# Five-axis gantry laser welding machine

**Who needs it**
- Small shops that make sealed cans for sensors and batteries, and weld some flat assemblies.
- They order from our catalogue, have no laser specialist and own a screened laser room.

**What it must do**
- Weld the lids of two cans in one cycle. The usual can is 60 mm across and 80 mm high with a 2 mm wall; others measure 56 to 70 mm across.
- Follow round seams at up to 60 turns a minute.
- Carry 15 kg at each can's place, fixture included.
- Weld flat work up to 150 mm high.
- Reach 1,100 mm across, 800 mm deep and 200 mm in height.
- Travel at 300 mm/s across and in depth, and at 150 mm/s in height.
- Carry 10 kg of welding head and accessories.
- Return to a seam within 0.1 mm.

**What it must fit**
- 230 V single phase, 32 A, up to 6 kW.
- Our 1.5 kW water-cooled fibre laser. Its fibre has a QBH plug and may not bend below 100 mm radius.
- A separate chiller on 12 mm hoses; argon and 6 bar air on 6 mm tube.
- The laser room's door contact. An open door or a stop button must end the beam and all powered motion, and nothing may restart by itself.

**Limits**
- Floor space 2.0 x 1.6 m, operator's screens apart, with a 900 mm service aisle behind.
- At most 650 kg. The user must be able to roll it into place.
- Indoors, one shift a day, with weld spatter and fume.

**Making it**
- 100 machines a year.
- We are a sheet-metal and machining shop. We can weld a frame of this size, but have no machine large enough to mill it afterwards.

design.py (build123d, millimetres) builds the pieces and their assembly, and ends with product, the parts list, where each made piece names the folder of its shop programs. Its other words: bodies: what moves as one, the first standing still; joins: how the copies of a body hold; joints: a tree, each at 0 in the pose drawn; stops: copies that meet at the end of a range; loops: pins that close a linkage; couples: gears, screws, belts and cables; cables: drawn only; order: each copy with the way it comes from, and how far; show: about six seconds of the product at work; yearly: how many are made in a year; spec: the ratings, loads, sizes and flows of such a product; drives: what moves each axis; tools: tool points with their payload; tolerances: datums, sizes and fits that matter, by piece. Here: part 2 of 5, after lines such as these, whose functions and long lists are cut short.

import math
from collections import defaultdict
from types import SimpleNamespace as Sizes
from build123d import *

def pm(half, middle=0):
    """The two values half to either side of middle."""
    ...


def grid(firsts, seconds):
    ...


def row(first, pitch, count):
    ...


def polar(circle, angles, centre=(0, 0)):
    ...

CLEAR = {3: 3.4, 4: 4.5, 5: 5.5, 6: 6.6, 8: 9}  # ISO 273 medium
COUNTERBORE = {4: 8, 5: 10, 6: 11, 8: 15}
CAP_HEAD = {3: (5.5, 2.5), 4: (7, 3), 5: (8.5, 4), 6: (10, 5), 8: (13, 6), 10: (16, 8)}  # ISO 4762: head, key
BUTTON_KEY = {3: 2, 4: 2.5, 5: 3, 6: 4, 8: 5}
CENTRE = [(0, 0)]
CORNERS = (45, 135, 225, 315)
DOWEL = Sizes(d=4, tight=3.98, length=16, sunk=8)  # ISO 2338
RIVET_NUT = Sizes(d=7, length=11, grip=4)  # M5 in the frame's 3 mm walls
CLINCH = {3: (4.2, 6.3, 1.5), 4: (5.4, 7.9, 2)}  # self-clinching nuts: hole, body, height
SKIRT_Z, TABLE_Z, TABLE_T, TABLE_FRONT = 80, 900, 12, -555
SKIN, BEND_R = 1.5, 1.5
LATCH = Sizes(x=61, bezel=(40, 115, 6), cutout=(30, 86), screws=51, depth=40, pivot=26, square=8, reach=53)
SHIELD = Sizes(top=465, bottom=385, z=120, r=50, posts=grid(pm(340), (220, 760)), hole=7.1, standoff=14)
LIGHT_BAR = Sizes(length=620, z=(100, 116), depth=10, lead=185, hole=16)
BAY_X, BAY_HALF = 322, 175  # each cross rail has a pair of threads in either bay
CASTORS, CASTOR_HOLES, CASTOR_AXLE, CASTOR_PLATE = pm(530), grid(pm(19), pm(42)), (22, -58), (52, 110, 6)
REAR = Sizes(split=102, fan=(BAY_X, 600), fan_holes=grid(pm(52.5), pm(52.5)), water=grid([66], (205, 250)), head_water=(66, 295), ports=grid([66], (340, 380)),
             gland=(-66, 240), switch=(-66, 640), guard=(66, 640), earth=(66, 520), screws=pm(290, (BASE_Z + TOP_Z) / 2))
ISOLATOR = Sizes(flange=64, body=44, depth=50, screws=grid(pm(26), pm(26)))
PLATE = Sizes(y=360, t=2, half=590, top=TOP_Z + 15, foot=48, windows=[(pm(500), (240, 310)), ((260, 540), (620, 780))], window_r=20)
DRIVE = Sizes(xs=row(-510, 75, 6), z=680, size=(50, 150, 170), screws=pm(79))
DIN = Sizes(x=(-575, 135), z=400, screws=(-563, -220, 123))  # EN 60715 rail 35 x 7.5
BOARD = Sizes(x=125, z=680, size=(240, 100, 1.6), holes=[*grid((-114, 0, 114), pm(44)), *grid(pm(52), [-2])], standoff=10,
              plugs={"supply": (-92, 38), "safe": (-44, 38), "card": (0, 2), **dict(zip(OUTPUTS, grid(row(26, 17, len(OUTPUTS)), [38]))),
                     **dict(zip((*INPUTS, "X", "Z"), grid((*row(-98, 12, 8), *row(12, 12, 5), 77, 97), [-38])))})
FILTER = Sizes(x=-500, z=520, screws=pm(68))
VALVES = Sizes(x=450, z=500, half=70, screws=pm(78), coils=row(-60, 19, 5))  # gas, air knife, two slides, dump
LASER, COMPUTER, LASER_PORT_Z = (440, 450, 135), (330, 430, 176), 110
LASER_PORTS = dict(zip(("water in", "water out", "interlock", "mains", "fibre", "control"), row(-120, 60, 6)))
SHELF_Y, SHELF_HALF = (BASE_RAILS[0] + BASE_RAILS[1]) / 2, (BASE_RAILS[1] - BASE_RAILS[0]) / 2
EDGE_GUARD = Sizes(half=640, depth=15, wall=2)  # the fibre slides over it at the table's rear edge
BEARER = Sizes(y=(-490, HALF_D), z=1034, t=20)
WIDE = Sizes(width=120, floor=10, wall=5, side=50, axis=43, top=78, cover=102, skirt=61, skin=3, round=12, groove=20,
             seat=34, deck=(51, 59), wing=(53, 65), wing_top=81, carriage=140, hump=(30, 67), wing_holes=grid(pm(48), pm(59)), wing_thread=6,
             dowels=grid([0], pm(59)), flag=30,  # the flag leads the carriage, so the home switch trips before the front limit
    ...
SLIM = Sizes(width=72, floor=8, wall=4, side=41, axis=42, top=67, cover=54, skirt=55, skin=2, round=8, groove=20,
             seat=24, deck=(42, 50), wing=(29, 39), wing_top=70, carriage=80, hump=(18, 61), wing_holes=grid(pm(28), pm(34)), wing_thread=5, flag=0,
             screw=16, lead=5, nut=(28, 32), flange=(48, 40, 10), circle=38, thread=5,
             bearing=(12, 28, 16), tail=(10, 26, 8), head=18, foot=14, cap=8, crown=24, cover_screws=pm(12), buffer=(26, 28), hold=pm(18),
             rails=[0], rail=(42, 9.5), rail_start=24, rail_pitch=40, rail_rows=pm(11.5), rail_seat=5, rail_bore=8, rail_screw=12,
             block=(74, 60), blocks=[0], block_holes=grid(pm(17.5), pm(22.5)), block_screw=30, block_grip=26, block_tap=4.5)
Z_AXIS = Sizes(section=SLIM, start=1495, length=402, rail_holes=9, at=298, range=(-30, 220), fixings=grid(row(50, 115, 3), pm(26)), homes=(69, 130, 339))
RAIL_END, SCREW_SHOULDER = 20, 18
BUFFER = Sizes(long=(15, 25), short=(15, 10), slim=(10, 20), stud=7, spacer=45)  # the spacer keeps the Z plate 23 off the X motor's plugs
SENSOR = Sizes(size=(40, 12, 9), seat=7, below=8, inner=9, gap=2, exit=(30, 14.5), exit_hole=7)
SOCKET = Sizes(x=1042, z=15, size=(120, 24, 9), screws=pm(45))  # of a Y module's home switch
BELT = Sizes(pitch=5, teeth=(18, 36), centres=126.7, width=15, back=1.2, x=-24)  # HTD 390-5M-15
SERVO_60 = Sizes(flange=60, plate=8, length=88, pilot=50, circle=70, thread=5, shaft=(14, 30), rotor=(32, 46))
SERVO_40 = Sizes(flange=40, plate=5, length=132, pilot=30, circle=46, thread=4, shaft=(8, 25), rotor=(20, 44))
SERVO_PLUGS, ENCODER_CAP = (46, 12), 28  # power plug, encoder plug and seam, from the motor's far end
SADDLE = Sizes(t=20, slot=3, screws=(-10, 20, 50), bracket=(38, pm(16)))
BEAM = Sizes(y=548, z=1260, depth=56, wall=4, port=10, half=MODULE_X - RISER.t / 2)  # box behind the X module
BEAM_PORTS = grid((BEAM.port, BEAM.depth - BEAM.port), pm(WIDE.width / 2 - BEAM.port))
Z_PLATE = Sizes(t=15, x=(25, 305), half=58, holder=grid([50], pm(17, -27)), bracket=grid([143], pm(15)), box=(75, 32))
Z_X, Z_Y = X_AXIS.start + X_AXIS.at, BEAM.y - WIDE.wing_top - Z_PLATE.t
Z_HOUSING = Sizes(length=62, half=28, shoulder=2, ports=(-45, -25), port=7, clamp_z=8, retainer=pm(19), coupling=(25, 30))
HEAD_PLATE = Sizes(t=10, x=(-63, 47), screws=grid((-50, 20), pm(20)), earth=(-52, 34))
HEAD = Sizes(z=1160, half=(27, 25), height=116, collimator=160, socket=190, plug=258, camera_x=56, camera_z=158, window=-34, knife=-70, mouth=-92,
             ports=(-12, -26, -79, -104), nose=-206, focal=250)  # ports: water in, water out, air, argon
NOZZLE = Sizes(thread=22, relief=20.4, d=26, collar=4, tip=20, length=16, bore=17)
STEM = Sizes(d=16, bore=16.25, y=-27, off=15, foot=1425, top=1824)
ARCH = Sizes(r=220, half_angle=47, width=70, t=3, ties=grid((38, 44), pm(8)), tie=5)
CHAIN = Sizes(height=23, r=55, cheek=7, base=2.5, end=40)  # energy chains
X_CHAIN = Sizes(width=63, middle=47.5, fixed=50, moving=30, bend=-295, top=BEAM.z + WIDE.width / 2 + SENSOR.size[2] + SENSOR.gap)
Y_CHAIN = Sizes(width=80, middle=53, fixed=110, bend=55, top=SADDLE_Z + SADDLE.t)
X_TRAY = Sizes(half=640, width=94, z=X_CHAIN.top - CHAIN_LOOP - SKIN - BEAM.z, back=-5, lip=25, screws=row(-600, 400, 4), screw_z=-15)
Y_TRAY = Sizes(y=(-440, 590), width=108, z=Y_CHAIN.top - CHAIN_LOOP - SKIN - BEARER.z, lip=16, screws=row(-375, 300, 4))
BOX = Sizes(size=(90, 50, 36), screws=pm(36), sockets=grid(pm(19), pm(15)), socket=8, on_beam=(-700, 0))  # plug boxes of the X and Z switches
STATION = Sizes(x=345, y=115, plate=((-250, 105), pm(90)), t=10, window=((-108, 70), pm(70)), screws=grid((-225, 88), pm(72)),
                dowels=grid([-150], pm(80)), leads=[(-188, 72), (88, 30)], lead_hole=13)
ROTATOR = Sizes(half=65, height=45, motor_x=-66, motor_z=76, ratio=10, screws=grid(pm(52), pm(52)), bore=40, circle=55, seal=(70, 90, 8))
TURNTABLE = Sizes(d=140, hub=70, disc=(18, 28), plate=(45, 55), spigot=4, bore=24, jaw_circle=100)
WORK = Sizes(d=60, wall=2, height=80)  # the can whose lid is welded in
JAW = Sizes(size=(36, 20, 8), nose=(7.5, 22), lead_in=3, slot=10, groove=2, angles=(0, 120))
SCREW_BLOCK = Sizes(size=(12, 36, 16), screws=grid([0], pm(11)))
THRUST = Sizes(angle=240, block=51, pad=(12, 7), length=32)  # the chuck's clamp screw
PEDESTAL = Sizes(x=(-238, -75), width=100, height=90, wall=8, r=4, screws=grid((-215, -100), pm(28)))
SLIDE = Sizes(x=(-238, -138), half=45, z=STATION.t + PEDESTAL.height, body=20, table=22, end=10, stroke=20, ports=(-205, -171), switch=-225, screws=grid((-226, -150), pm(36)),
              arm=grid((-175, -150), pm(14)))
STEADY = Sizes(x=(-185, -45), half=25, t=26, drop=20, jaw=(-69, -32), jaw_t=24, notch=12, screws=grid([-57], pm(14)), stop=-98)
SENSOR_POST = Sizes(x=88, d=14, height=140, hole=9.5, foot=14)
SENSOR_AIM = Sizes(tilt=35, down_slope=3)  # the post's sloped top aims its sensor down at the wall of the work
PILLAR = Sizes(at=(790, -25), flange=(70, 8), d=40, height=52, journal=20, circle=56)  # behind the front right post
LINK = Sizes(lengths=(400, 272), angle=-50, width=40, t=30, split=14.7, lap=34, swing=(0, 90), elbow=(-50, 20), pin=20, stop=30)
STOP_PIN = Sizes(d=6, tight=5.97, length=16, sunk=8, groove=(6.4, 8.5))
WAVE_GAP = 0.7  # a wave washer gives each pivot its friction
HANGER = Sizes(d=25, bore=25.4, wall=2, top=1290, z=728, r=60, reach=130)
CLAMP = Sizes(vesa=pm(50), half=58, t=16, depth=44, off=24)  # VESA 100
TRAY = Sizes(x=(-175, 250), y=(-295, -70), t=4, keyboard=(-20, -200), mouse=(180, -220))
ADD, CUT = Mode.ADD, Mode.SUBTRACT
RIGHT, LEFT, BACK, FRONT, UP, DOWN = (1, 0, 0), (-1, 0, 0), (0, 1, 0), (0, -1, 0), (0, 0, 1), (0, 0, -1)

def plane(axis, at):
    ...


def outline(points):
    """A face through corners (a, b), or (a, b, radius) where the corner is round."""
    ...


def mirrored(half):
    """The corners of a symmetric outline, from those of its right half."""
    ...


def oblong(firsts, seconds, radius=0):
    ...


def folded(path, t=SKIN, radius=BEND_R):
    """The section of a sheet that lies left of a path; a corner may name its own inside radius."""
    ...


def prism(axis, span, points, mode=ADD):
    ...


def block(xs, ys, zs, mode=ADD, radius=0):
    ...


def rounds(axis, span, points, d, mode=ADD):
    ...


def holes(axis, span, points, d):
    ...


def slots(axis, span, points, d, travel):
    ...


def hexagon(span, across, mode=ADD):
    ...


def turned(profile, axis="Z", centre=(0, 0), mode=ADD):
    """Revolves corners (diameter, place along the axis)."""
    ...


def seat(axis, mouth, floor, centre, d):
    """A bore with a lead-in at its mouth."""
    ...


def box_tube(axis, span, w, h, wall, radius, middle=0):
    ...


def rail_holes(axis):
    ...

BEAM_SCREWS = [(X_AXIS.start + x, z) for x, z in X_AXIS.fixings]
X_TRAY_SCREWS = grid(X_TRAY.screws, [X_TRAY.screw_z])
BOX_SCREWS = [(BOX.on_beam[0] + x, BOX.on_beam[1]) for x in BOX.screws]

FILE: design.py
def make_crossbeam():
    """A hollow extrusion with a boss in each corner and thick lands for the screws. Its ends are milled square, as the risers seat on them."""
    deep, half, wall, boss = BEAM.depth, WIDE.width / 2, BEAM.wall, BEAM.port + 8
    upper = [(deep - 2 * wall, 32), (deep - wall, 36), (deep - wall, half - boss), (deep - boss, half - boss), (deep - boss, half - wall),
             (boss, half - wall), (boss, half - boss), (wall, half - boss), (wall, 31), (2 * wall, 27)]
    with BuildPart() as beam:
        prism("X", pm(BEAM.half), oblong((0, deep), pm(half), 1))
        prism("X", pm(BEAM.half), upper + [(y, -z) for y, z in reversed(upper)], CUT)
        for span in ((-BEAM.half, 22 - BEAM.half), (BEAM.half - 22, BEAM.half)):
            holes("X", span, BEAM_PORTS, 8)
        holes("Y", (0, 2 * wall), BEAM_SCREWS, 6)
        holes("Y", (deep - 2 * wall, deep), X_TRAY_SCREWS + BOX_SCREWS, 5)
    return beam.part


def cheeks(chain, middle=0):
    """The middles of an energy chain's two sides."""
    return pm((chain.width + CHAIN.cheek) / 2, middle)


def make_x_cable_tray():
    t = X_TRAY
    with BuildPart() as tray:
        prism("X", pm(t.half), folded([(0, t.back), (0, t.z), (t.width, t.z), (t.width, t.z + t.lip)]))
        holes("Y", (0, SKIN), X_TRAY_SCREWS, CLEAR[6])
        holes("Z", pm(5, t.z), grid([X_CHAIN.fixed], cheeks(X_CHAIN, X_CHAIN.middle)), CLEAR[4])
    return tray.part


def make_y_cable_tray():
    t = Y_TRAY
    with BuildPart() as tray:
        prism("Y", t.y, folded([(0, BEARER.t), (0, t.z), (t.width, t.z), (t.width, t.z + t.lip)]))
        holes("X", (0, SKIN), grid(t.screws, [BEARER.t / 2]), CLEAR[6])
        holes("Z", pm(5, t.z), grid(cheeks(Y_CHAIN, Y_CHAIN.middle), [Y_CHAIN.fixed]), CLEAR[4])
    return tray.part


def make_y_cable_bracket():
    (x, ys), sides = SADDLE.bracket, cheeks(Y_CHAIN, WIDE.width / 2 + Y_CHAIN.middle)
    with BuildPart() as bracket:
        block((x - 12, sides[1] + 7), pm(30), (0, 3), radius=4)
        holes("Z", (0, 3), grid([x], ys), CLEAR[5])
        holes("Z", (0, 3), grid(sides, [0]), CLEAR[4])
    return bracket.part


BEAM_BACK = BEAM.y + BEAM.depth


def make_x_cable_bracket():
    """It draws the X chain, and is the steel flag of the two switches on top of the beam."""
    under, sides = Z_AXIS.start - X_CHAIN.top, cheeks(X_CHAIN, Z_Y + Z_PLATE.t - BEAM_BACK - X_CHAIN.middle)
    with BuildPart() as bracket:
        prism("Y", pm(50), folded([(under, sides[0] - 7), (under, 0), (Z_PLATE.bracket[0][0] - 10, 0)], 3, 3))
        holes("Z", (-3, 0), Z_PLATE.bracket, CLEAR[5])
        holes("X", pm(5, under), grid([X_CHAIN.moving], sides), CLEAR[4])
    return bracket.part


Z_PLATE_SCREWS, Z_PLATE_DOWELS = ([(Z_AXIS.start - BEAM.z + y, x) for x, y in points] for points in (WIDE.wing_holes, WIDE.dowels))
Z_BOX_SCREWS = [(Z_PLATE.box[0] + x, Z_PLATE.box[1]) for x in BOX.screws]


def make_z_plate():
    p, through = Z_PLATE, (-Z_PLATE.t, 0)
    with BuildPart() as plate:
        block(p.x, pm(p.half), through, radius=3)
        holes("Z", through, Z_PLATE_SCREWS, CLEAR[6])
        holes("Z", through, Z_PLATE_DOWELS, DOWEL.d)
        holes("Z", through, Z_AXIS.fixings, CLEAR[5])
        holes("Z", (-p.t, 6 - p.t), Z_AXIS.fixings, COUNTERBORE[5])
        holes("Z", through, p.holder + p.bracket + Z_BOX_SCREWS, 5)
    return plate.part


def make_head_plate():
    p = HEAD_PLATE
    with BuildPart() as plate:
        block(p.x, pm(SLIM.wing[1] + 1), (0, p.t), radius=4)
        slots("Z", (0, p.t), SLIM.wing_holes, CLEAR[5], 8)
        holes("Z", (0, p.t), [*p.screws, p.earth], 5)
    return plate.part


def make_nozzle():
    n = NOZZLE
    with BuildPart() as nozzle:  # M22 x 1
        turned([(n.bore, 7), (n.relief, 7), (n.thread, 6.2), (n.thread, 2), (n.relief, 2), (n.relief, 0), (n.d, 0), (n.d, -n.collar), (n.tip, -n.length),
                (n.bore, -n.length)])
    return nozzle.part


def make_stem_holder():
    with BuildPart() as holder:
        block(pm(20), pm(25), (-2 * STEM.off, 0))
        holes("X", pm(20), [(0, -STEM.off)], STEM.bore)
        holes("Z", (-2 * STEM.off, 0), grid([0], pm(17)), CLEAR[5])
        holes("Z", (-2 * STEM.off, -STEM.off), grid(pm(11), [0]), 6)
    return holder.part


def make_stem():
    with BuildPart() as stem:
        rounds("Z", (STEM.foot, STEM.top), CENTRE, STEM.d)
    return stem.part


def make_arch():
    """The fibre is tied to its rear slope only; the front half catches the free loop if that sags."""
    with BuildPart() as arch:
        with BuildSketch(Plane.YZ):
            with BuildLine():
                outer = CenterArc((0, -ARCH.r), ARCH.r + ARCH.t, 90 - ARCH.half_angle, 2 * ARCH.half_angle)
                inner = CenterArc((0, -ARCH.r), ARCH.r, 90 - ARCH.half_angle, 2 * ARCH.half_angle)
                Line(outer @ 0, inner @ 0)
                Line(outer @ 1, inner @ 1)
            make_face()
        extrude(amount=ARCH.width / 2, both=True)
        with Locations(*(Pos(x, 0, -ARCH.r) * Rot(X=-angle) * Pos(0, 0, ARCH.r) for angle, x in ARCH.ties)):  # for the two ties
            Cylinder(ARCH.tie / 2, 4 * ARCH.t, mode=CUT)
    return arch.part


# ================================================================ stations
HUB_SCREWS = polar(ROTATOR.circle, (60, 180, 300))
UNDER_SCREWS = [*PEDESTAL.screws, (SENSOR_POST.x, 0)]
SENSOR_SEAT = Pos(0, 0, SENSOR_POST.height) * Rot(Y=-SENSOR_AIM.tilt) * Pos(-SENSOR_AIM.down_slope, 0, 0)
JAW_SCREWS = polar(TURNTABLE.jaw_circle, JAW.angles)
THRUST_BLOCK = Rot(Z=THRUST.angle) * Pos(THRUST.block, 0, TURNTABLE.plate[1])
STOP_BLOCK = Pos(STEADY.stop, 0, SLIDE.z)


def screws_under(place):
    return [tuple((place * Pos(*p)).position)[:2] for p in SCREW_BLOCK.screws]


def make_station_plate():
    through = (0, STATION.t)
    with BuildPart() as plate:
        block(*STATION.plate, through, radius=8)
        seat("Z", STATION.t, 0, (0, 0), ROTATOR.seal[1])
        holes("Z", through, STATION.screws + ROTATOR.screws + UNDER_SCREWS, CLEAR[6])
        holes("Z", (STATION.t - 6, STATION.t), STATION.screws + ROTATOR.screws, COUNTERBORE[6])
        holes("Z", (0, 6.5), UNDER_SCREWS, COUNTERBORE[6])
        holes("Z", through, STATION.dowels, DOWEL.d)
        holes("Z", through, [(x, side * y) for x, y in STATION.leads for side in (-1, 1)], STATION.lead_hole)
    return plate.part


def make_spindle():
    """The seal runs on its hub; its disc keeps spatter off the seal."""
    t = TURNTABLE
    pilot, (low, high) = ROTATOR.bore - 0.05, t.disc
    with BuildPart() as spindle:
        turned([(t.bore, -t.spigot), (pilot - 1, -t.spigot), (pilot, 0.5 - t.spigot), (pilot, 0), (t.hub - 2, 0), (t.hub, 1), (t.hub, low), (t.d - 1, low),
                (t.d, low + 0.5),
                (t.d, high - 0.5), (t.d - 1, high), (ROTATOR.bore + 1, high), (ROTATOR.bore, high - 0.5), (ROTATOR.bore, high - t.spigot - 1),
                (t.bore, high - t.spigot - 1)])
        holes("Z", (0, high), HUB_SCREWS, CLEAR[6])
    return spindle.part


def make_face_plate():
    """Its middle is solid, so that neither beam nor spatter goes down the rotator's bore."""
    t = TURNTABLE
    pilot, foot, (low, high) = ROTATOR.bore - 0.05, t.disc[1], t.plate
    with BuildPart() as plate:
        turned([(0, foot - t.spigot), (pilot - 1, foot - t.spigot), (pilot, foot - t.spigot + 0.5), (pilot, foot), (t.hub - 2, foot), (t.hub, foot + 1),
                (t.hub, low), (t.d - 1, low), (t.d, low + 0.5), (t.d, high - 0.5), (t.d - 1, high), (0, high)])
        with BuildSketch(plane("Z", high)):
            with PolarLocations(0, len(JAW.angles), JAW.angles[0], JAW.angles[1] - JAW.angles[0], endpoint=True):
                add(outline(oblong((WORK.d / 2 - 8, t.d), pm(JAW.size[1] / 2 + 0.1), 4.5)))
        extrude(amount=-JAW.groove, mode=CUT)
        holes("Z", (foot, high), HUB_SCREWS, CLEAR[6])
        holes("Z", (high - 6.5, high), HUB_SCREWS, COUNTERBORE[6])
        holes("Z", (low, high), JAW_SCREWS + screws_under(THRUST_BLOCK), 5)
    return plate.part


def make_chuck_jaw():
    """Two are set in their grooves for round work of 54 to 74, and the clamp screw presses the work against them."""
    (length, width, t), (nose, top), lead = JAW.size, JAW.nose, JAW.lead_in
    face = -length / 2
    with BuildPart() as jaw:
        prism("Y", pm(width / 2), [(face, 0), (-face, 0), (-face, t), (face + nose, t), (face + nose, top), (face + lead, top),
                                   (face, top - lead / math.tan(math.radians(30)))])
        slots("Z", (0, t), CENTRE, CLEAR[5], JAW.slot)
    return jaw.part


def make_screw_block():
    """The nut of a chuck's clamp screw, or of a steady's stop bolt."""
    length, width, height = SCREW_BLOCK.size
    with BuildPart() as piece:
        block(pm(length / 2), pm(width / 2), (0, height), radius=2)
        holes("Z", (0, height), SCREW_BLOCK.screws, CLEAR[5])
        holes("X", pm(length / 2), [(0, height / 2)], 6)
    return piece.part


def make_pedestal():
    p = PEDESTAL
    with BuildPart() as pedestal:
        box_tube("X", p.x, p.width, p.height, p.wall, p.r, p.height / 2)
        holes("Z", (0, p.wall), p.screws, 6)
        holes("Z", (p.height - p.wall, p.height), SLIDE.screws + screws_under(STOP_BLOCK), 5)
    return pedestal.part


def make_steady_arm():
    a = STEADY
    with BuildPart() as arm:
        block(a.x, pm(a.half), (0, a.t))
        block((a.jaw[0], a.x[1]), pm(a.half), (-a.drop, 0))
        holes("Z", (-a.drop, a.t), SLIDE.arm + a.screws, CLEAR[5])
        holes("Z", (a.t - 6, a.t), SLIDE.arm + a.screws, COUNTERBORE[5])
    return arm.part


def make_vee_block():
    """At the end of its stroke its 120 degree vee holds the top of the work on the axis, for clamping and tacking."""
    a = STEADY
    flank = a.notch * math.tan(math.radians(60))
    with BuildPart() as jaw:
        prism("Z", (-a.jaw_t, 0), [(a.jaw[0], -a.half), (a.jaw[1], -a.half), (a.jaw[1], -flank), (a.jaw[1] - a.notch, 0, 8), (a.jaw[1], flank),
                                   (a.jaw[1], a.half), (a.jaw[0], a.half)])
        holes("Z", (-15, 0), a.screws, 5)
    return jaw.part


def make_sensor_post():
    p = SENSOR_POST
    with BuildPart() as post:
        rounds("Z", (0, p.height + p.d), CENTRE, p.d)
        split(bisect_by=Plane(SENSOR_SEAT), keep=Keep.BOTTOM)
        holes("Z", (0, p.foot), CENTRE, 6)
        with Locations(SENSOR_SEAT):
            Hole(4 / 2, p.hole)
    return post.part


# ================================================================ monitor arm
def make_pillar():
    p, journal = PILLAR, PILLAR.journal - 0.06
    top = p.height + LINK.t + WAVE_GAP
    with BuildPart() as pillar:
        turned([(0, 0), (p.flange[0], 0), (p.flange[0], p.flange[1]), (p.d, p.flange[1]), (p.d, p.height), (journal, p.height), (journal, top - 0.3),
                (journal - 0.6, top), (0, top)])
        holes("Z", (top - 22, top), CENTRE, 8)
        holes("Z", (0, p.flange[1]), polar(p.circle, CORNERS), CLEAR[6])
        holes("Z", (p.height - STOP_PIN.sunk - 1, p.height), polar(LINK.stop, [LINK.angle + 180]), STOP_PIN.tight)
    return pillar.part


def stop_groove(span, centre, start, sweep):
    """The arc in which a pivot's stop pin runs."""
    with BuildSketch(plane("Z", span[0])) as sketch:
        SlotArc(Edge.make_circle(LINK.stop / 2, Plane((*centre, 0)), start, start + sweep), STOP_PIN.groove[0])
    extrude(sketch.sketch, amount=span[1] - span[0], dir=UP, mode=CUT)


def make_inner_link():
    length, half = LINK.lengths[0], LINK.split
    with BuildPart() as link:
        block((-LINK.width / 2, length + LINK.width / 2), pm(LINK.width / 2), (0, LINK.t), radius=LINK.width / 2)
        block((length - LINK.lap, length + LINK.width), pm(LINK.width), (half, LINK.t), CUT)
        seat("Z", 0, LINK.t, (0, 0), PILLAR.journal)
        stop_groove((0, STOP_PIN.groove[1]), (0, 0), 180 - LINK.swing[1], LINK.swing[1] - LINK.swing[0])
        holes("Z", (0, half), [(length, 0)], 10)
        holes("Z", (half - STOP_PIN.sunk - 1, half), [(length - LINK.stop / 2, 0)], STOP_PIN.tight)
    return link.part


def make_outer_link():
    length, half = LINK.lengths[1], LINK.split
    with BuildPart() as link:
        block((-LINK.width / 2, length + LINK.width / 2), pm(LINK.width / 2), (0, LINK.t), radius=LINK.width / 2)
        block((-LINK.width, LINK.lap), pm(LINK.width), (0, half), CUT)
        seat("Z", LINK.t, 0, (0, 0), LINK.pin)
        stop_groove((half, half + STOP_PIN.groove[1]), (0, 0), 180 + LINK.angle - LINK.elbow[1], LINK.elbow[1] - LINK.elbow[0])
        holes("Z", (0, LINK.t), [(length, 0)], HANGER.bore)
        holes("Y", (0, LINK.width), grid([length], pm(7, half)), 6)
    return link.part


def make_hanger():
    h = HANGER
    with BuildPart() as hanger:
        with BuildLine():
            FilletPolyline((0, 0, h.top), (0, 0, h.z), (0, -h.reach, h.z), radius=h.r)
        with BuildSketch(Plane.XY.offset(h.top)):
            Circle(h.d / 2)
            Circle(h.d / 2 - h.wall, mode=CUT)
        sweep()
    return hanger.part


def make_monitor_clamp():
    c = CLAMP
    with BuildPart() as clamp:
        prism("Z", pm(c.t / 2), mirrored([(c.half, -c.off), (c.half, 10 - c.off, 2), (20, 10 - c.off, 8), (20, c.depth - c.off, 8)]))
        holes("Z", pm(c.t), CENTRE, HANGER.bore)
        holes("Y", (-c.off, 0), grid(c.vesa, [0]), CLEAR[4])
        holes("Y", (0, c.depth), CENTRE, 6)
    return clamp.part


def make_keyboard_tray():
    with BuildPart() as tray:
        block(TRAY.x, TRAY.y, (0, TRAY.t), radius=12)
    return tray.part


# ================================================================ standard parts
def make_cap_screw(d, length):
    head, key = CAP_HEAD[d]
    with BuildPart() as screw:
        turned([(0, -length), (d, -length), (d, 0), (head, 0), (head, d), (0, d)])
        hexagon((d / 2, d), key, CUT)
    return screw.part


def make_button_screw(d, length):
    with BuildPart() as screw:
        turned([(0, -length), (d, -length), (d, 0), (1.9 * d, 0), (1.9 * d, 0.15 * d), (d, 0.55 * d), (0, 0.55 * d)])
        hexagon((0.1 * d, d), BUTTON_KEY[d], CUT)
    return screw.part


def make_countersunk_screw(d, length):
    with BuildPart() as screw:
        turned([(0, -length), (d, -length), (d, -0.62 * d), (2.24 * d, 0), (0, 0)])
        hexagon((-d / 2, 0), BUTTON_KEY[d], CUT)
    return screw.part


def make_set_screw(d, length):
    with BuildPart() as screw:
        turned([(0, -length), (0.8 * d, -length), (d, 0.1 * d - length), (d, 0), (0, 0)])
        hexagon((-d / 2, 0), d / 2, CUT)
    return screw.part


def make_hexagon_bolt():
    with BuildPart() as bolt:
        hexagon((0, 4), 10)
        rounds("Z", (-30, 0), CENTRE, 6)
    return bolt.part


def make_clamp_screw():
    """1 N m on its key presses with 800 N, and the three grips then pass 14 N m."""
    (d, t), length = THRUST.pad, THRUST.length
    with BuildPart() as screw:
        turned([(0, 0), (d, 0), (d, t / 2), (d - 2, t), (6, t), (6, length), (0, length)])
        hexagon((length - 3, length), 3, CUT)
    return screw.part


def make_nut(d, across, height):
    with BuildPart() as nut:
        hexagon((0, height), across)
        turned([(d, 0), (across, 0), (1.2 * across, 0.06 * across), (1.2 * across, height), (d, height)], mode=Mode.INTERSECT)
    return nut.part


def make_ring(bore, outside, height):
    """Washers, standoffs, dowels, pads and bearing rings."""
    with BuildPart() as ring:
        turned(oblong((bore, outside), (0, height)))
    return ring.part


def race(bearing):
    return bearing[0] + 0.32 * (bearing[1] - bearing[0])


def make_inner_ring(bearing):
    return make_ring(bearing[0], race(bearing), bearing[2])


def make_outer_ring(bearing):
    return make_ring(race(bearing), bearing[1], bearing[2])


def make_wave_washer(bore, outside, t):
    """Three waves, drawn 0.2 into what they press."""
    r, rise = (bore + outside) / 4, WAVE_GAP + 0.2 - t
    wave = [(-outside, 0), (-r, 0), (-r / 2, rise), (r / 2, 0), (r, rise), (outside, rise)]
    with BuildPart() as washer:
        prism("Y", pm(outside), wave + [(x, z + t) for x, z in reversed(wave)])
        turned(oblong((bore, outside), (-1, 2)), mode=Mode.INTERSECT)
    return washer.part


def make_rivet_nut():
    n = RIVET_NUT
    with BuildPart() as nut:
        turned([(CLEAR[5], 0), (n.d, 0), (n.d, -n.length), (5, -n.length), (5, -n.grip), (CLEAR[5], -n.grip)])
    return nut.part


def make_clinch_nut(d):
    shank, body, height = CLINCH[d]
    with BuildPart() as nut:
        turned([(d, -0.9), (shank, -0.9), (shank, 0), (body, 0), (body, height), (d, height)])
    return nut.part


def make_e_clip():
    with BuildPart() as clip:
        turned(oblong((5, 11), (0, 0.7)))
        prism("Z", (0, 1), [(0, -2.05), (2, -2.05), (6, -3), (6, 3), (2, 2.05), (0, 2.05)], CUT)
    return clip.part


def make_blind_standoff():
    top = SHIELD.standoff
    with BuildPart() as standoff:
        turned([(0, 0), (7.18, 0), (7.18, top), (5, top), (5, 2), (0, 2)])
    return standoff.part


def make_tube_cap():
    bore = HANGER.d - 2 * HANGER.wall + 0.08
    with BuildPart() as cap:
        turned([(0, 3), (HANGER.d, 3, 2), (HANGER.d, 0), (bore, 0), (bore, -11), (bore - 2, -12), (bore - 4, -12), (bore - 4, 0), (0, 0)])
    return cap.part


def make_edge_trim(window):
    def grown(by):
        return oblong(*((low - by, high + by) for low, high in window), PLATE.window_r + by)

    with BuildPart() as trim:
        prism("Y", (PLATE.y - 1.5, PLATE.y), grown(1))
        prism("Y", (PLATE.y, PLATE.y + PLATE.t), grown(0))
        prism("Y", (PLATE.y + PLATE.t, PLATE.y + PLATE.t + 1.5), grown(3))
        prism("Y", pm(5, PLATE.y), grown(-2), CUT)
    return trim.part


def make_edge_guard():
    g, nose = EDGE_GUARD, TABLE_T / 2 + EDGE_GUARD.wall
    with BuildPart() as guard:
        prism("X", pm(g.half), [(-g.depth, -nose), (nose, -nose, nose), (nose, nose, nose), (-g.depth, nose)])
        block(pm(g.half), (-g.depth, 0), pm(TABLE_T / 2), CUT)
    return guard.part


def make_grommet(d, t, bore):
    with BuildPart() as grommet:
        turned([(bore, 2), (d + 8, 2), (d + 8, 0), (d, 0), (d, -t), (d + 3, -t), (d, -t - 3), (bore, -t - 3)])
    return grommet.part


# ================================================================ bought units of the cabinet
def make_foot():
    with BuildPart() as foot:
        turned([(0, 0), (80, 0), (80, 8), (34, 20), (16, 20), (16, 88), (0, 88)])
        hexagon((20, 30), 24)
    return foot.part


def make_castor_fork():
    with BuildPart() as fork:
        block(pm(25), pm(50), (-4, 0), radius=5)
        rounds("Z", (-20, -4), CENTRE, 48)
        prism("X", pm(22), [(-15, -18), (22, -18), (36, -72, 9), (10, -72, 9)])
        block(pm(17.5), pm(50), (-80, -24), CUT)
        rounds("X", pm(25), [CASTOR_AXLE], 10)
        holes("Z", (-4, 0), CASTOR_HOLES, CLEAR[6])
    return fork.part


def make_castor_wheel():
    with BuildPart() as wheel:
        turned([(10, -17), (24, -17), (28, -16), (63, -16, 4), (63, 16, 4), (28, 16), (24, 17), (10, 17)], "X", CASTOR_AXLE)
    return wheel.part


def make_latch_case():
    width, height, proud = LATCH.bezel
    with BuildPart() as case:
        prism("Y", (-proud, 0), oblong(pm(width / 2), pm(height / 2), 4))
        prism("Y", (0, 20), oblong(pm(LATCH.cutout[0] / 2 - 0.3), pm(LATCH.cutout[1] / 2 - 0.3), 2))
        rounds("Y", (20, LATCH.depth), [(0, LATCH.pivot)], 20)
        prism("Y", (-proud, 12), oblong(pm(12), (-40, LATCH.pivot - 16), 3), CUT)
        holes("Y", (-proud, LATCH.depth), [(0, LATCH.pivot)], 12.1)
        holes("Y", (0.8 - proud, 0), grid([0], pm(LATCH.screws)), 4)
    return case.part


def make_latch_handle():
    proud = LATCH.bezel[2]
    with BuildPart() as handle:
        prism("Y", (-proud - 5, -proud), oblong(pm(8), (-60, 12), 5))
        rounds("Y", (-proud, LATCH.depth + 0.1), CENTRE, 12)
        prism("Y", (LATCH.depth, LATCH.depth + 2.8), oblong(pm(LATCH.square / 2 - 0.05), pm(LATCH.square / 2 - 0.05), 0.5))
        holes("Y", (LATCH.depth - 10, LATCH.depth + 3), CENTRE, 5)
    return handle.part


def make_latch_cam():
    with BuildPart() as cam:
        prism("Y", (0, 3), oblong((-LATCH.reach, 10), pm(10), 5))
        prism("Y", (0, 3), oblong(pm(LATCH.square / 2), pm(LATCH.square / 2)), CUT)
        for edge in (-1, 1):  # ramps draw the door onto its buffers
            prism("X", (-LATCH.reach, -25), [(0, 10 * edge), (0, 4 * edge), (1.5, 10 * edge)], CUT)
    return cam.part


def make_light_bar():
    with BuildPart() as bar:
        prism("Y", pm(LIGHT_BAR.length / 2), [(0, LIGHT_BAR.z[0]), (LIGHT_BAR.depth, LIGHT_BAR.z[0], 4), (LIGHT_BAR.depth, LIGHT_BAR.z[1], 4),
                                              (0, LIGHT_BAR.z[1])])
    return bar.part


def panel_barrel():
    """The M22 x 1 barrel and plug of a panel switch."""
    turned([(0, -42), (18, -42), (18, -18), (22, -18), (22, 0), (0, 0)])


def panel_button():
    panel_barrel()
    turned([(0, 0), (26, 0), (26, 2), (24, 4), (22, 4), (22, 11), (20, 12), (0, 12)])


def make_push_button():
    with BuildPart() as button:
        panel_button()
    return button.part


def make_key_switch():
    with BuildPart() as switch:
        panel_button()
        block(pm(1), pm(4), (0, 12), CUT)
    return switch.part


def make_front_stop_button():
    with BuildPart() as button:
        panel_barrel()
        turned([(0, 0), (26, 0), (26, 2), (24, 4), (20, 4), (20, 8), (28, 9), (28, 13), (22, 16), (0, 17)])
    return button.part


def make_guard_socket():
    with BuildPart() as socket:
        panel_barrel()
        turned([(0, 0), (28, 0), (28, 3), (22, 3), (22, 14), (18, 14), (18, 3), (0, 3)])
        block(pm(1), (7.5, 10), (3, 14))
    return socket.part


def make_stop_button():
    with BuildPart() as button:
        panel_barrel()
        turned([(0, 0), (29, 0), (29, 8), (20, 8), (20, 16), (40, 18), (40, 25), (28, 29), (0, 30)])
    return button.part


def make_isolator():
    with BuildPart() as switch:
        block(pm(ISOLATOR.body / 2), pm(ISOLATOR.body / 2), (-ISOLATOR.depth, 0), radius=6)
        block(pm(ISOLATOR.flange / 2), pm(ISOLATOR.flange / 2), (0, 12), radius=5)
        rounds("Z", (12, 18), CENTRE, 50)
        block(pm(6), pm(24), (18, 36), radius=4)
        holes("Z", (0, 10), ISOLATOR.screws, 4)
    return switch.part


def make_gland(bore, bores=CENTRE):
    with BuildPart() as gland:
        hexagon((0, 5), 30)
        turned([(0, -10), (25, -10), (25, 8), (30, 8), (30, 24), (22, 30), (0, 30)])
        holes("Z", (-10, 30), bores, bore)
    return gland.part


def make_bulkhead_fitting(tube, d):
    with BuildPart() as fitting:
        hexagon((0, 5), d + 5)
        turned([(0, -20), (d - 2, -20), (d - 2, -14), (d, -14), (d, 16), (0, 16)])
        holes("Z", (-20, 16), CENTRE, tube)
    return fitting.part


def make_fan():
    with BuildPart() as fan:
        prism("Y", (-38, 0), oblong(pm(60), pm(60), 6))
        holes("Y", (-38, 0), CENTRE, 115)
        rounds("Y", (-36, -2), CENTRE, 46)
        for a in range(0, 360, 72):
            prism("Y", (-22, -19), [(0, 0), *polar(118, (a, a + 20, a + 40))])
        holes("Y", (-12, 0), REAR.fan_holes, 4)
    return fan.part


def rack_unit(size, slot_rows):
    """A case on two straps, with air slots in its front."""
    width, depth, height = size
    block(pm(width / 2), pm(depth / 2), (3, 3 + height), radius=3)
    for y in pm(SHELF_HALF - 20):
        block(pm(BAY_HALF + 15), pm(32, y), (0, 3), radius=3)
    holes("Z", (0, 3), grid(pm(BAY_HALF), pm(SHELF_HALF)), CLEAR[6])
    slots("Y", pm(3, -depth / 2), grid(pm(width / 4), row(30, 18, slot_rows)), 7, width / 3)


def make_laser_source():
    with BuildPart() as laser:
        rack_unit(LASER, 5)
        rounds("Y", (LASER[1] / 2, LASER[1] / 2 + 14), grid(LASER_PORTS.values(), [LASER_PORT_Z]), 22)
    return laser.part


def make_computer():
    with BuildPart() as computer:
        rack_unit(COMPUTER, 7)
        block(pm(130), (COMPUTER[1] / 2, COMPUTER[1] / 2 + 10), pm(12, LASER_PORT_Z))
    return computer.part


def make_servo_drive():
    width, height, depth = DRIVE.size
    with BuildPart() as drive:
        block(pm(width / 2), (0, 4), pm(height / 2 + 10))
        block(pm(width / 2), (4, depth), pm(height / 2 - 2))
        for z in row(-60, 20, 7):
            block((width / 2 - 10, width / 2), (10, 100), pm(6, z), CUT)
        for x, z in grid(pm(11), (-45, 0, 45)):
            block(pm(6, x), (depth, depth + 10), pm(16, z))
        holes("Y", (0, 4), grid([0], DRIVE.screws), CLEAR[4] + 0.5)
    return drive.part


def make_din_rail():
    with BuildPart() as rail:
        prism("X", DIN.x, [(y, z) for z, y in mirrored([(13.5, 0), (13.5, 6.5), (17.5, 6.5), (17.5, 7.5), (12.5, 7.5), (12.5, 1)])])
        holes("Y", (0, 1), grid(DIN.screws, [0]), CLEAR[4] + 0.5)
    return rail.part


def terminal_xs(width, ways):
    return row((1 / ways - 1) * width / 2, width / ways, ways)


def make_rail_device(width, height, depth, ways):
    """Switchgear that clips on the 35 mm rail, with a row of terminals on each shoulder."""
    section = mirrored([(17.5, 7.5), (17.5, 6.5), (16.9, 6.5), (18, 3), (19.5, 3), (19.5, 22), (21, 22), (21, 3), (height / 2, 3), (height / 2, depth - 18),
                        (22.5, depth - 18), (22.5, depth)])
    with BuildPart() as device:
        prism("X", pm(width / 2), [(y, z) for z, y in section])
        holes("Y", (depth - 22, depth), grid(terminal_xs(width, ways), pm(height / 2 - 7)), 6 if ways == 2 else 4)
    return device.part


def make_mains_filter():
    with BuildPart() as unit:
        block(pm(76), (0, 4), pm(30))
        block(pm(58), (4, 54), pm(30))
        holes("Y", (0, 4), grid(FILTER.screws, [0]), CLEAR[4] + 0.5)
    return unit.part


def make_valve_block():
    with BuildPart() as unit:
        block(pm(VALVES.half + 16), (0, 4), pm(30))
        block(pm(VALVES.half), (4, 30), pm(30))
        for x in VALVES.coils:
            block(pm(9, x), (30, 58), (-26, 50))
        rounds("Y", (30, 80), [(VALVES.half - 24, 0)], 36)
        holes("Y", (0, 4), grid(VALVES.screws, [0]), CLEAR[4] + 0.5)
    return unit.part


def make_io_board():
    with BuildPart() as board:
        block(pm(BOARD.size[0] / 2), pm(BOARD.size[1] / 2), (0, BOARD.size[2]))
        holes("Z", (0, BOARD.size[2]), BOARD.holes, 3.2)
    return board.part


def make_plug_box():
    length, width, height = BOX.size
    with BuildPart() as box:
        block(pm(length / 2), pm(width / 2), (0, 4), radius=5)
        block(pm(length / 2 - 16), pm(width / 2), (4, height), radius=5)
        for points, d in ((BOX.sockets, 8), (CENTRE, 12)):
            rounds("Z", (height, height + BOX.socket), points, d)
        holes("Z", (0, 4), grid(BOX.screws, [0]), CLEAR[5])
    return box.part


def make_chain_end(chain):
    with BuildPart() as end:
        block(pm(CHAIN.end / 2), pm(chain.width / 2 + CHAIN.cheek), (0, CHAIN.height))
        block(pm(CHAIN.end / 2), pm(chain.width / 2), (CHAIN.base, CHAIN.height - CHAIN.base), CUT)
        holes("Z", (0, 12), grid([0], cheeks(chain)), 4)
    return end.part


def make_monitor(size):
    width, depth, height = size
    with BuildPart() as monitor:
        prism("Y", (-depth, 20 - depth), oblong(pm(width / 2), pm(height / 2), 4))
        prism("Y", (20 - depth, 0), oblong(pm(width / 3), pm(max(height / 3, 62)), 10))
        prism("Y", (-depth, 2 - depth), oblong(pm(width / 2 - 10), pm(height / 2 - 10)), CUT)
        holes("Y", (-9, 0), grid(CLAMP.vesa, CLAMP.vesa), 4)
    return monitor.part


def make_display(size):
    with BuildPart() as glass:
        block(pm(size[0] / 2 - 10), (1 - size[1], 2 - size[1]), pm(size[2] / 2 - 10))
    return glass.part


def make_keyboard():
    with BuildPart() as keyboard:
        block(pm(145), pm(62), (0, 11), radius=6)
        with Locations((0, 0, 13)), GridLocations(19, 19, 14, 6):
            Box(16, 16, 4)
    return keyboard.part


def make_mouse():
    with BuildPart() as mouse:
        for z, size in ((0, 0.95), (8, 1), (20, 0.85), (29, 0.4)):
            with BuildSketch(Plane.XY.offset(z)):
                Ellipse(31 * size, 54 * size)
        loft()
    return mouse.part


# ================================================================ bought units of the axes
def rail_section(s, play=0):
    half, top = s.rail[0] / 2 + play, s.rail[1] + play
    return mirrored([(half, 0), (half, top - 5), (half - 1.5, top - 3.5), (half, top - 2), (half, top)])


def make_rail(axis):
    s, points = axis.section, rail_holes(axis)
    with BuildPart() as rail:
        prism("X", (s.rail_start, points[-1][0] + RAIL_END), rail_section(s))
        holes("Z", (0, s.rail[1]), points, CLEAR[4])
        holes("Z", (s.rail_seat, s.rail[1]), points, s.rail_bore)
    return rail.part


def make_rail_block(s):
    top = s.seat - s.floor
    with BuildPart() as runner:
        block(pm(s.block[0] / 2), pm(s.block[1] / 2), (3.4, top))
        prism("X", pm(s.block[0]), rail_section(s, 0.03), CUT)
        holes("Z", (top - s.block_tap, top), s.block_holes, 4)
    return runner.part


def make_ball_screw(axis):
    s = axis.section
    journal, tail, end = s.bearing[0], s.tail[0], axis.length - s.foot
    nose = [(0, -38), (12, -38), (12, -9), (14, -9), (14, 2), (journal, 2)] if s is WIDE else [(0, -34), (8, -34), (8, -8), (12, -8)]
    with BuildPart() as screw:
        turned([*nose, (journal, SCREW_SHOULDER), (s.screw, SCREW_SHOULDER), (s.screw, end), (tail, end), (tail, end + s.tail[2] + 2),
                (0, end + s.tail[2] + 2)], "X")
        if s is WIDE:
            block(pm(8, BELT.x), pm(2), (-7.5, -3.5), CUT, 2)
    return screw.part


def make_key():
    with BuildPart() as key:
        block(pm(8), pm(2), (-7.5, -3.5), radius=2)
    return key.part


def make_ball_nut(s):
    d, flats, t = s.flange
    with BuildPart() as nut:
        rounds("X", (0, t), CENTRE, d)
        block((0, t), pm(d), pm(flats / 2), Mode.INTERSECT)
        rounds("X", (-s.nut[1], 0), CENTRE, s.nut[0] - 0.05)
        holes("X", (-s.nut[1], t), CENTRE, s.screw + 0.1)
        holes("X", (0, t), polar(s.circle, (0, 180, *CORNERS)), CLEAR[s.thread])
    return nut.part


def pulley_d(teeth):
    return teeth * BELT.pitch / math.pi - 1.14

def make_pulley(teeth, bore, key):
    d = pulley_d(teeth)
    with BuildPart() as pulley:
        rounds("X", pm(8), CENTRE, d)
        holes("X", pm(8), polar(d - 1.2, row(90, 360 / teeth, teeth)), 3.1)
        for span in ((-9, -8), (8, 9)):
            rounds("X", span, CENTRE, d + 5)
        holes("X", pm(9), CENTRE, bore)
        block(pm(9), pm(key / 2), (-bore / 2 - 2.3, 0), CUT)
        holes("Z", (0, d), CENTRE, 4)
    return pulley.part


def make_belt():
    """The back of the belt; its teeth are left off"""
    small, large = (pulley_d(teeth) / 2 for teeth in BELT.teeth)
    touch = math.degrees(math.acos((large - small) / BELT.centres))
    with BuildPart() as belt:
        for grow, mode in ((BELT.back, ADD), (0, CUT)):
            with BuildSketch(Plane.YZ):
                with BuildLine():
                    driven = CenterArc((0, 0), large + grow, touch, 360 - 2 * touch)
                    driver = CenterArc((BELT.centres, 0), small + grow, -touch, 2 * touch)
                    Line(driven @ 1, driver @ 0)
                    Line(driver @ 1, driven @ 0)
                make_face()
            extrude(amount=BELT.width / 2, both=True, mode=mode)
    return belt.part


def make_stator(m):
    """A servo's case, winding, bearings and encoder; the shaft leaves along z."""
    half, notch = m.flange / 2, m.circle / math.sqrt(8) - m.thread
    with BuildPart() as stator:
        block(pm(half), pm(half), (-m.length, 0), radius=3)
        for x, y in grid(pm(half), pm(half)):
            block(pm(half - notch, x), pm(half - notch, y), (-m.length, -m.plate), CUT, 4)
        with BuildSketch(plane("Z", ENCODER_CAP - m.length)):  # the seam of the encoder's cap
            Rectangle(m.flange, m.flange)
            Rectangle(m.flange - 2, m.flange - 2, mode=CUT)
        extrude(amount=1, mode=CUT)
        if m is SERVO_40:
            rounds("Z", (-m.length - 10, -m.length), CENTRE, 14)
        rounds("Z", (0, 3), CENTRE, m.pilot - 0.04)
        holes("Z", (-m.plate, 0), polar(m.circle, CORNERS), CLEAR[m.thread])
        turned(rotor_outline(m, 0.06), mode=CUT)
    return stator.part


def rotor_outline(m, play=0):
    d, front, rear = m.shaft[0] + play, play - 12, -12 - m.rotor[1] - play
    return [(0, 8 - m.length - play), (d, 8 - m.length - play), (d, rear), (m.rotor[0] + 10 * play, rear), (m.rotor[0] + 10 * play, front), (d, front),
            (d, m.shaft[1]), (0, m.shaft[1])]


def make_rotor(m):
    with BuildPart() as rotor:
        turned(rotor_outline(m))
        if m is SERVO_60:
            block(pm(2.5), (-9, 0), (14, m.shaft[1]))  # DIN 6885 key
    return rotor.part


def make_servo_plug():
    with BuildPart() as plug:
        prism("Y", (0, 11), oblong(pm(11), pm(8), 2))
    return plug.part


COUPLING_SCREWS = [(x - sum(Z_HOUSING.ports) / 2, Z_HOUSING.clamp_z) for x in Z_HOUSING.ports]


def make_coupling():
    d, length = Z_HOUSING.coupling
    with BuildPart() as coupling:
        turned([(8, -length / 2), (d, -length / 2), (d, -5), (d - 4, -5), (d - 4, 5), (d, 5), (d, length / 2), (8, length / 2)], "X")
        for span in ((-length / 2, -6), (6, length / 2)):
            block(span, pm(0.5), (0, d), CUT)
        holes("Y", (0, d), COUPLING_SCREWS, 3)
        holes("Y", (-d, 0), COUPLING_SCREWS, CLEAR[3])
        holes("Y", (-d, -3), COUPLING_SCREWS, 6)
    return coupling.part


def make_buffer(d, length):
    with BuildPart() as buffer:
        turned([(0, -BUFFER.stud), (4, -BUFFER.stud), (4, 0), (d, 0), (d, length, 1.5), (0, length)])
    return buffer.part


def make_buffer_spacer():
    with BuildPart() as spacer:
        hexagon((0, BUFFER.spacer), 10)
        rounds("Z", (-BUFFER.stud, 0), CENTRE, 4)
        holes("Z", (BUFFER.spacer - 10, BUFFER.spacer), CENTRE, 4)
    return spacer.part


def make_axis_sensor():
    length, width, height = SENSOR.size
    with BuildPart() as sensor:
        block(pm(length / 2), pm(width / 2), (0, height), radius=1)
        holes("Z", (0, height), CENTRE, CLEAR[3])
        holes("Z", (SENSOR.seat, height), CENTRE, 6.5)
    return sensor.part


def make_sensor_socket():
    length, width, height = SOCKET.size
    with BuildPart() as socket:
        block(pm(length / 2), pm(width / 2), (0, height), radius=2)
        holes("Z", (0, height), grid(SOCKET.screws, [0]), CLEAR[3])
        holes("Z", (SENSOR.seat, height), grid(SOCKET.screws, [0]), 6.5)
    return socket.part


HEAD_SCREWS = [(y, Z_AXIS.start - Z_AXIS.at - x - HEAD.z) for x, y in HEAD_PLATE.screws]
C_MOUNT = Sizes(d=25.4, pitch=0.794, length=4)
LENS, LENS_SEATS = (30, 5), (-20, 14, 130)  # window, focus lens, collimator
FOCUS = LENS_SEATS[1] + LENS[1] / 2 - HEAD.focal  # 11.5 under the nozzle; with its wobble the beam is 12 wide at the mouth, and 4 at the nozzle


def make_head():
    """From the top: QBH socket, collimator, wobble unit, beam combiner with its camera branch, focus lens, window drawer, air knife and gas tube.
    The air blows across the beam and out to the left. The argon runs down a jacket of its own, round the beam's cone."""
    h, (x, y), tip = HEAD, HEAD.half, HEAD.nose - NOZZLE.length + 2
    with BuildPart() as head:
        block(pm(x), pm(y), (0, h.height), radius=3)
        prism("Y", pm(20), [(x, 22), (76, 66, 6), (76, 82), (x, 82)])
        turned([(0, 82), (30, 82), (30, 112), (35, 112), (35, 134), (30, 134), (30, h.camera_z), (0, h.camera_z)], centre=(h.camera_x, 0))
        rounds("Z", (h.camera_z, h.camera_z + C_MOUNT.length), [(h.camera_x, 0)], C_MOUNT.d)
        turned([(0, h.height), (44, h.height), (44, h.collimator - 3), (38, h.collimator), (30, h.collimator), (30, h.socket), (0, h.socket)])
        rounds("Y", (-y - 12, -y), [(0, 52)], 30)
        block(pm(23), pm(23), (h.window, 0), radius=6)
        block(pm(17), (-28, -23), pm(5, -17.5), radius=2)
        turned([(0, h.knife), (22, h.knife), (22, h.window - 12), (34, h.window), (0, h.window)])
        block(pm(22), pm(15), (h.mouth, h.knife), radius=4)
        rounds("Z", (h.nose, h.mouth), CENTRE, NOZZLE.d)
        rounds("X", (0, 34), grid([0], h.ports), 10)
        holes("Z", (h.nose, h.mouth - 6), CENTRE, NOZZLE.thread)
        holes("X", (0, 34), grid([0], h.ports[2:]), 4)
        turned([(0, tip), (9, tip), (16, h.mouth), (0, h.mouth)])
        turned([(0, tip), (7, tip), (14, h.mouth), (18, h.knife), (18, h.window), (24, h.window), (24, h.collimator - 4), (16, h.collimator),
                (20, h.collimator), (20, h.socket), (0, h.socket)], mode=CUT)
        block((-22, 12), pm(10), pm(6, h.ports[2]), CUT)
        holes("Y", pm(15), [(6, h.ports[2])], 8)
        for z in LENS_SEATS:
            holes("Z", (z, z + LENS[1]), CENTRE, LENS[0])
        holes("Y", pm(y), HEAD_SCREWS, CLEAR[5])
        holes("Y", (-y, 4 - y), HEAD_SCREWS, 9.5)
    return head.part


def make_camera():
    with BuildPart() as camera:
        rounds("Z", (0, 8), CENTRE, 28)
        block(pm(17), pm(17), (8, 48), radius=3)
        rounds("Z", (48, 56), [(6, 0)], 10)
        holes("Z", (0, C_MOUNT.length + 2), CENTRE, C_MOUNT.d)
    return camera.part


def make_fibre_plug():
    with BuildPart() as plug:
        turned([(0, HEAD.collimator), (20, HEAD.collimator), (20, HEAD.socket), (24, HEAD.socket), (24, HEAD.plug - 22), (14, HEAD.plug), (0, HEAD.plug)])
    return plug.part


ROTARY_BEARING = (70, 100, 13)
PINION_D = -2 * ROTATOR.motor_x / (ROTATOR.ratio + 1)


def make_rotary_housing():
    r, motor = ROTATOR, (ROTATOR.motor_x, 0)
    with BuildPart() as housing:
        block(pm(r.half), pm(r.half), (-r.height, 0), radius=6)
        block((r.motor_x - 33, r.motor_x + 33), pm(33), (-r.motor_z, -12), radius=4)
        turned([(0, 0), (88, 0), (88, -5), (100, -5), (100, -18), (88, -18), (88, -24), (124, -24), (124, -40), (44, -40), (44, -r.height),
                (0, -r.height)], mode=CUT)
        turned([(0, -25), (14, -25), (14, -42), (26.1, -42), (26.1, 5.9 - r.motor_z), (20, 5.9 - r.motor_z), (20, 3 - r.motor_z),
                (SERVO_60.pilot, 3 - r.motor_z), (SERVO_60.pilot, -r.motor_z), (0, -r.motor_z)], centre=motor, mode=CUT)
        holes("Z", (-14, 0), r.screws, 6)
        holes("Z", (-r.motor_z, 14 - r.motor_z), polar(SERVO_60.circle, CORNERS, motor), 5)
    return housing.part


def make_rotary_output():
    gear = PINION_D * ROTATOR.ratio - 0.2
    with BuildPart() as output:
        turned([(ROTATOR.bore, 0), (70, 0), (70, -18), (76, -18), (76, -26), (gear, -26), (gear, -38), (ROTATOR.bore, -38)])
        holes("Z", (-14, 0), HUB_SCREWS, 6)
    return output.part


def make_rotary_pinion():
    foot = 6 - ROTATOR.motor_z
    with BuildPart() as pinion:
        turned([(0, -26), (PINION_D, -26), (PINION_D, -42.1), (26, -42.1), (26, foot), (14, foot), (14, foot + 25), (0, foot + 25)])
        block(pm(2.5), (-9.3, 0), (foot, foot + 25), CUT)
    return pinion.part


def slide_guide(play=0):
    return mirrored([(14 + play, SLIDE.body), (20 + play, SLIDE.body + 8 + play)])


def make_air_slide_body():
    with BuildPart() as body:
        block(SLIDE.x, pm(SLIDE.half), (0, SLIDE.body))
        prism("X", SLIDE.x, slide_guide())
        holes("Z", (0, SLIDE.body), SLIDE.screws, CLEAR[5])
        holes("Z", (SLIDE.body - 7, SLIDE.body), SLIDE.screws, COUNTERBORE[5])
        holes("X", (SLIDE.x[1] - 60, SLIDE.x[1]), grid(pm(14), [SLIDE.body / 2]), 6.1)
        holes("X", (SLIDE.x[1] - 60, SLIDE.x[1] - 52 + SLIDE.stroke), grid(pm(14), [SLIDE.body / 2]), 12)
        for span in ((-SLIDE.half, 8 - SLIDE.half), (SLIDE.half - 8, SLIDE.half)):
            holes("Y", span, grid(SLIDE.ports, [SLIDE.body / 2]), 8)
    return body.part


def make_air_slide_table():
    top, end = SLIDE.body + SLIDE.table, SLIDE.x[1]
    with BuildPart() as table:
        block(SLIDE.x, pm(SLIDE.half), (SLIDE.body + 1, top))
        prism("X", SLIDE.x, slide_guide(0.05), CUT)
        block((end, end + SLIDE.end), pm(SLIDE.half), (2, top))
        rounds("X", (end - 60, end), grid(pm(14), [SLIDE.body / 2]), 6)
        rounds("X", (end - 60, end - 52), grid(pm(14), [SLIDE.body / 2]), 11.9)
        holes("Z", (SLIDE.body, top), SLIDE.screws, COUNTERBORE[5])
        holes("Z", (top - 12, top), SLIDE.arm, 5)
        for span in ((-SLIDE.half, 3 - SLIDE.half), (SLIDE.half - 3, SLIDE.half)):
            holes("Y", span, grid(pm(25, sum(SLIDE.x) / 2), [top - 8]), 8)
    return table.part


def make_slide_switch():
    with BuildPart() as switch:
        block(pm(11), pm(2), pm(2), radius=1)
    return switch.part


def make_work_sensor():
    with BuildPart() as sensor:
        block(pm(9), pm(10), (0, 18), radius=3)
        holes("Z", (0, 18), CENTRE, CLEAR[4])
        holes("Z", (9, 18), CENTRE, COUNTERBORE[4])
    return sensor.part


# ================================================================ where each copy goes, in the order of assembly
PLACES, BODIES, JOINS, JOINTS, COUPLES, STOPS, LOOPS = defaultdict(list), defaultdict(list), [], [], [], [], []
HERE = Location()
# The screws of the axes, stations, latches and monitor arm go in with medium thread lock


def facing(point, way):
    """The place at point whose z axis is way."""
    return Location(Plane(point, x_dir=BACK if way[0] else RIGHT, z_dir=way))


def spots(way, level, points):
    """Sketch points as points in space, on the face at level that is square to way."""
    k = [abs(v) for v in way].index(1)
    return [(*p[:k], level, *p[k:]) for p in points]


def join(kind, copies, *others):
    JOINS.extend([copy, other, kind] for copy in copies for other in others)


class Bench:
    """Records steps of assembly; places and ways are given in its frame."""

    def __init__(self, frame=HERE, body="cabinet", steps=None):
        self.frame, self.body, self.steps = frame, body, [] if steps is None else steps

    def at(self, place=HERE, body=None):
        """The same bench, in another frame or on another body."""
        return Bench(self.frame * place, body or self.body, self.steps)

    def aside(self, place=HERE, body=None):
        """A bench for a group that is built first."""
        return Bench(self.frame * place, body or self.body)

    def point(self, *point):
        return [round(v, 3) for v in (self.frame * Pos(*point)).position]

    def way(self, way):
        return [round(v, 4) for v in (self.frame * Pos(*way)).position - self.frame.position]

    def add(self, piece, *places):
        names = []
        for place in places or [HERE]:
            PLACES[piece].append(self.frame * place)
            names.append(f"{piece}-{len(PLACES[piece])}")
        BODIES[self.body] += names
        return names

    def step(self, names, way=UP, travel=100, path=None, **more):
        move = {"path": [self.way(m) for m in path]} if path else {"from": self.way(way), "travel": travel}
        self.steps.append({"put": list(names), **(more or (move if self.steps else {}))})
        return names

    def put(self, piece, *places, **move):
        return self.step(self.add(piece, *places), **move)

    def fit(self, piece, way, level, points, travel=None, then=()):
        """Copies whose z axis is way, which they come from: screws, nuts, switches; then is the rest of their way out."""
        length = piece.rpartition("x")[2]
        travel = travel or (int(length) + 10 if length.isdigit() else 50)
        path = [[travel * v for v in way], *then] if then else None
        return self.put(piece, *(facing(p, way) for p in spots(way, level, points)), way=way, travel=travel, path=path)

    def take(self, name, group, **move):
        self.steps.append({"group": name, "steps": group.steps})
        self.step([f"@{name}"], **move)

    def bearing(self, name, place, turning, **move):
        outer, inner = self.add(f"{name} outer ring", place), self.at(body=turning).add(f"{name} inner ring", place)
        return self.step(outer + inner, **move)

    def joint(self, name, kind, moves, at, axis, **more):
        JOINTS.append({"name": name, "type": kind, "on": self.body, "moves": moves, "at": self.point(*at), "axis": self.way(axis), **more})
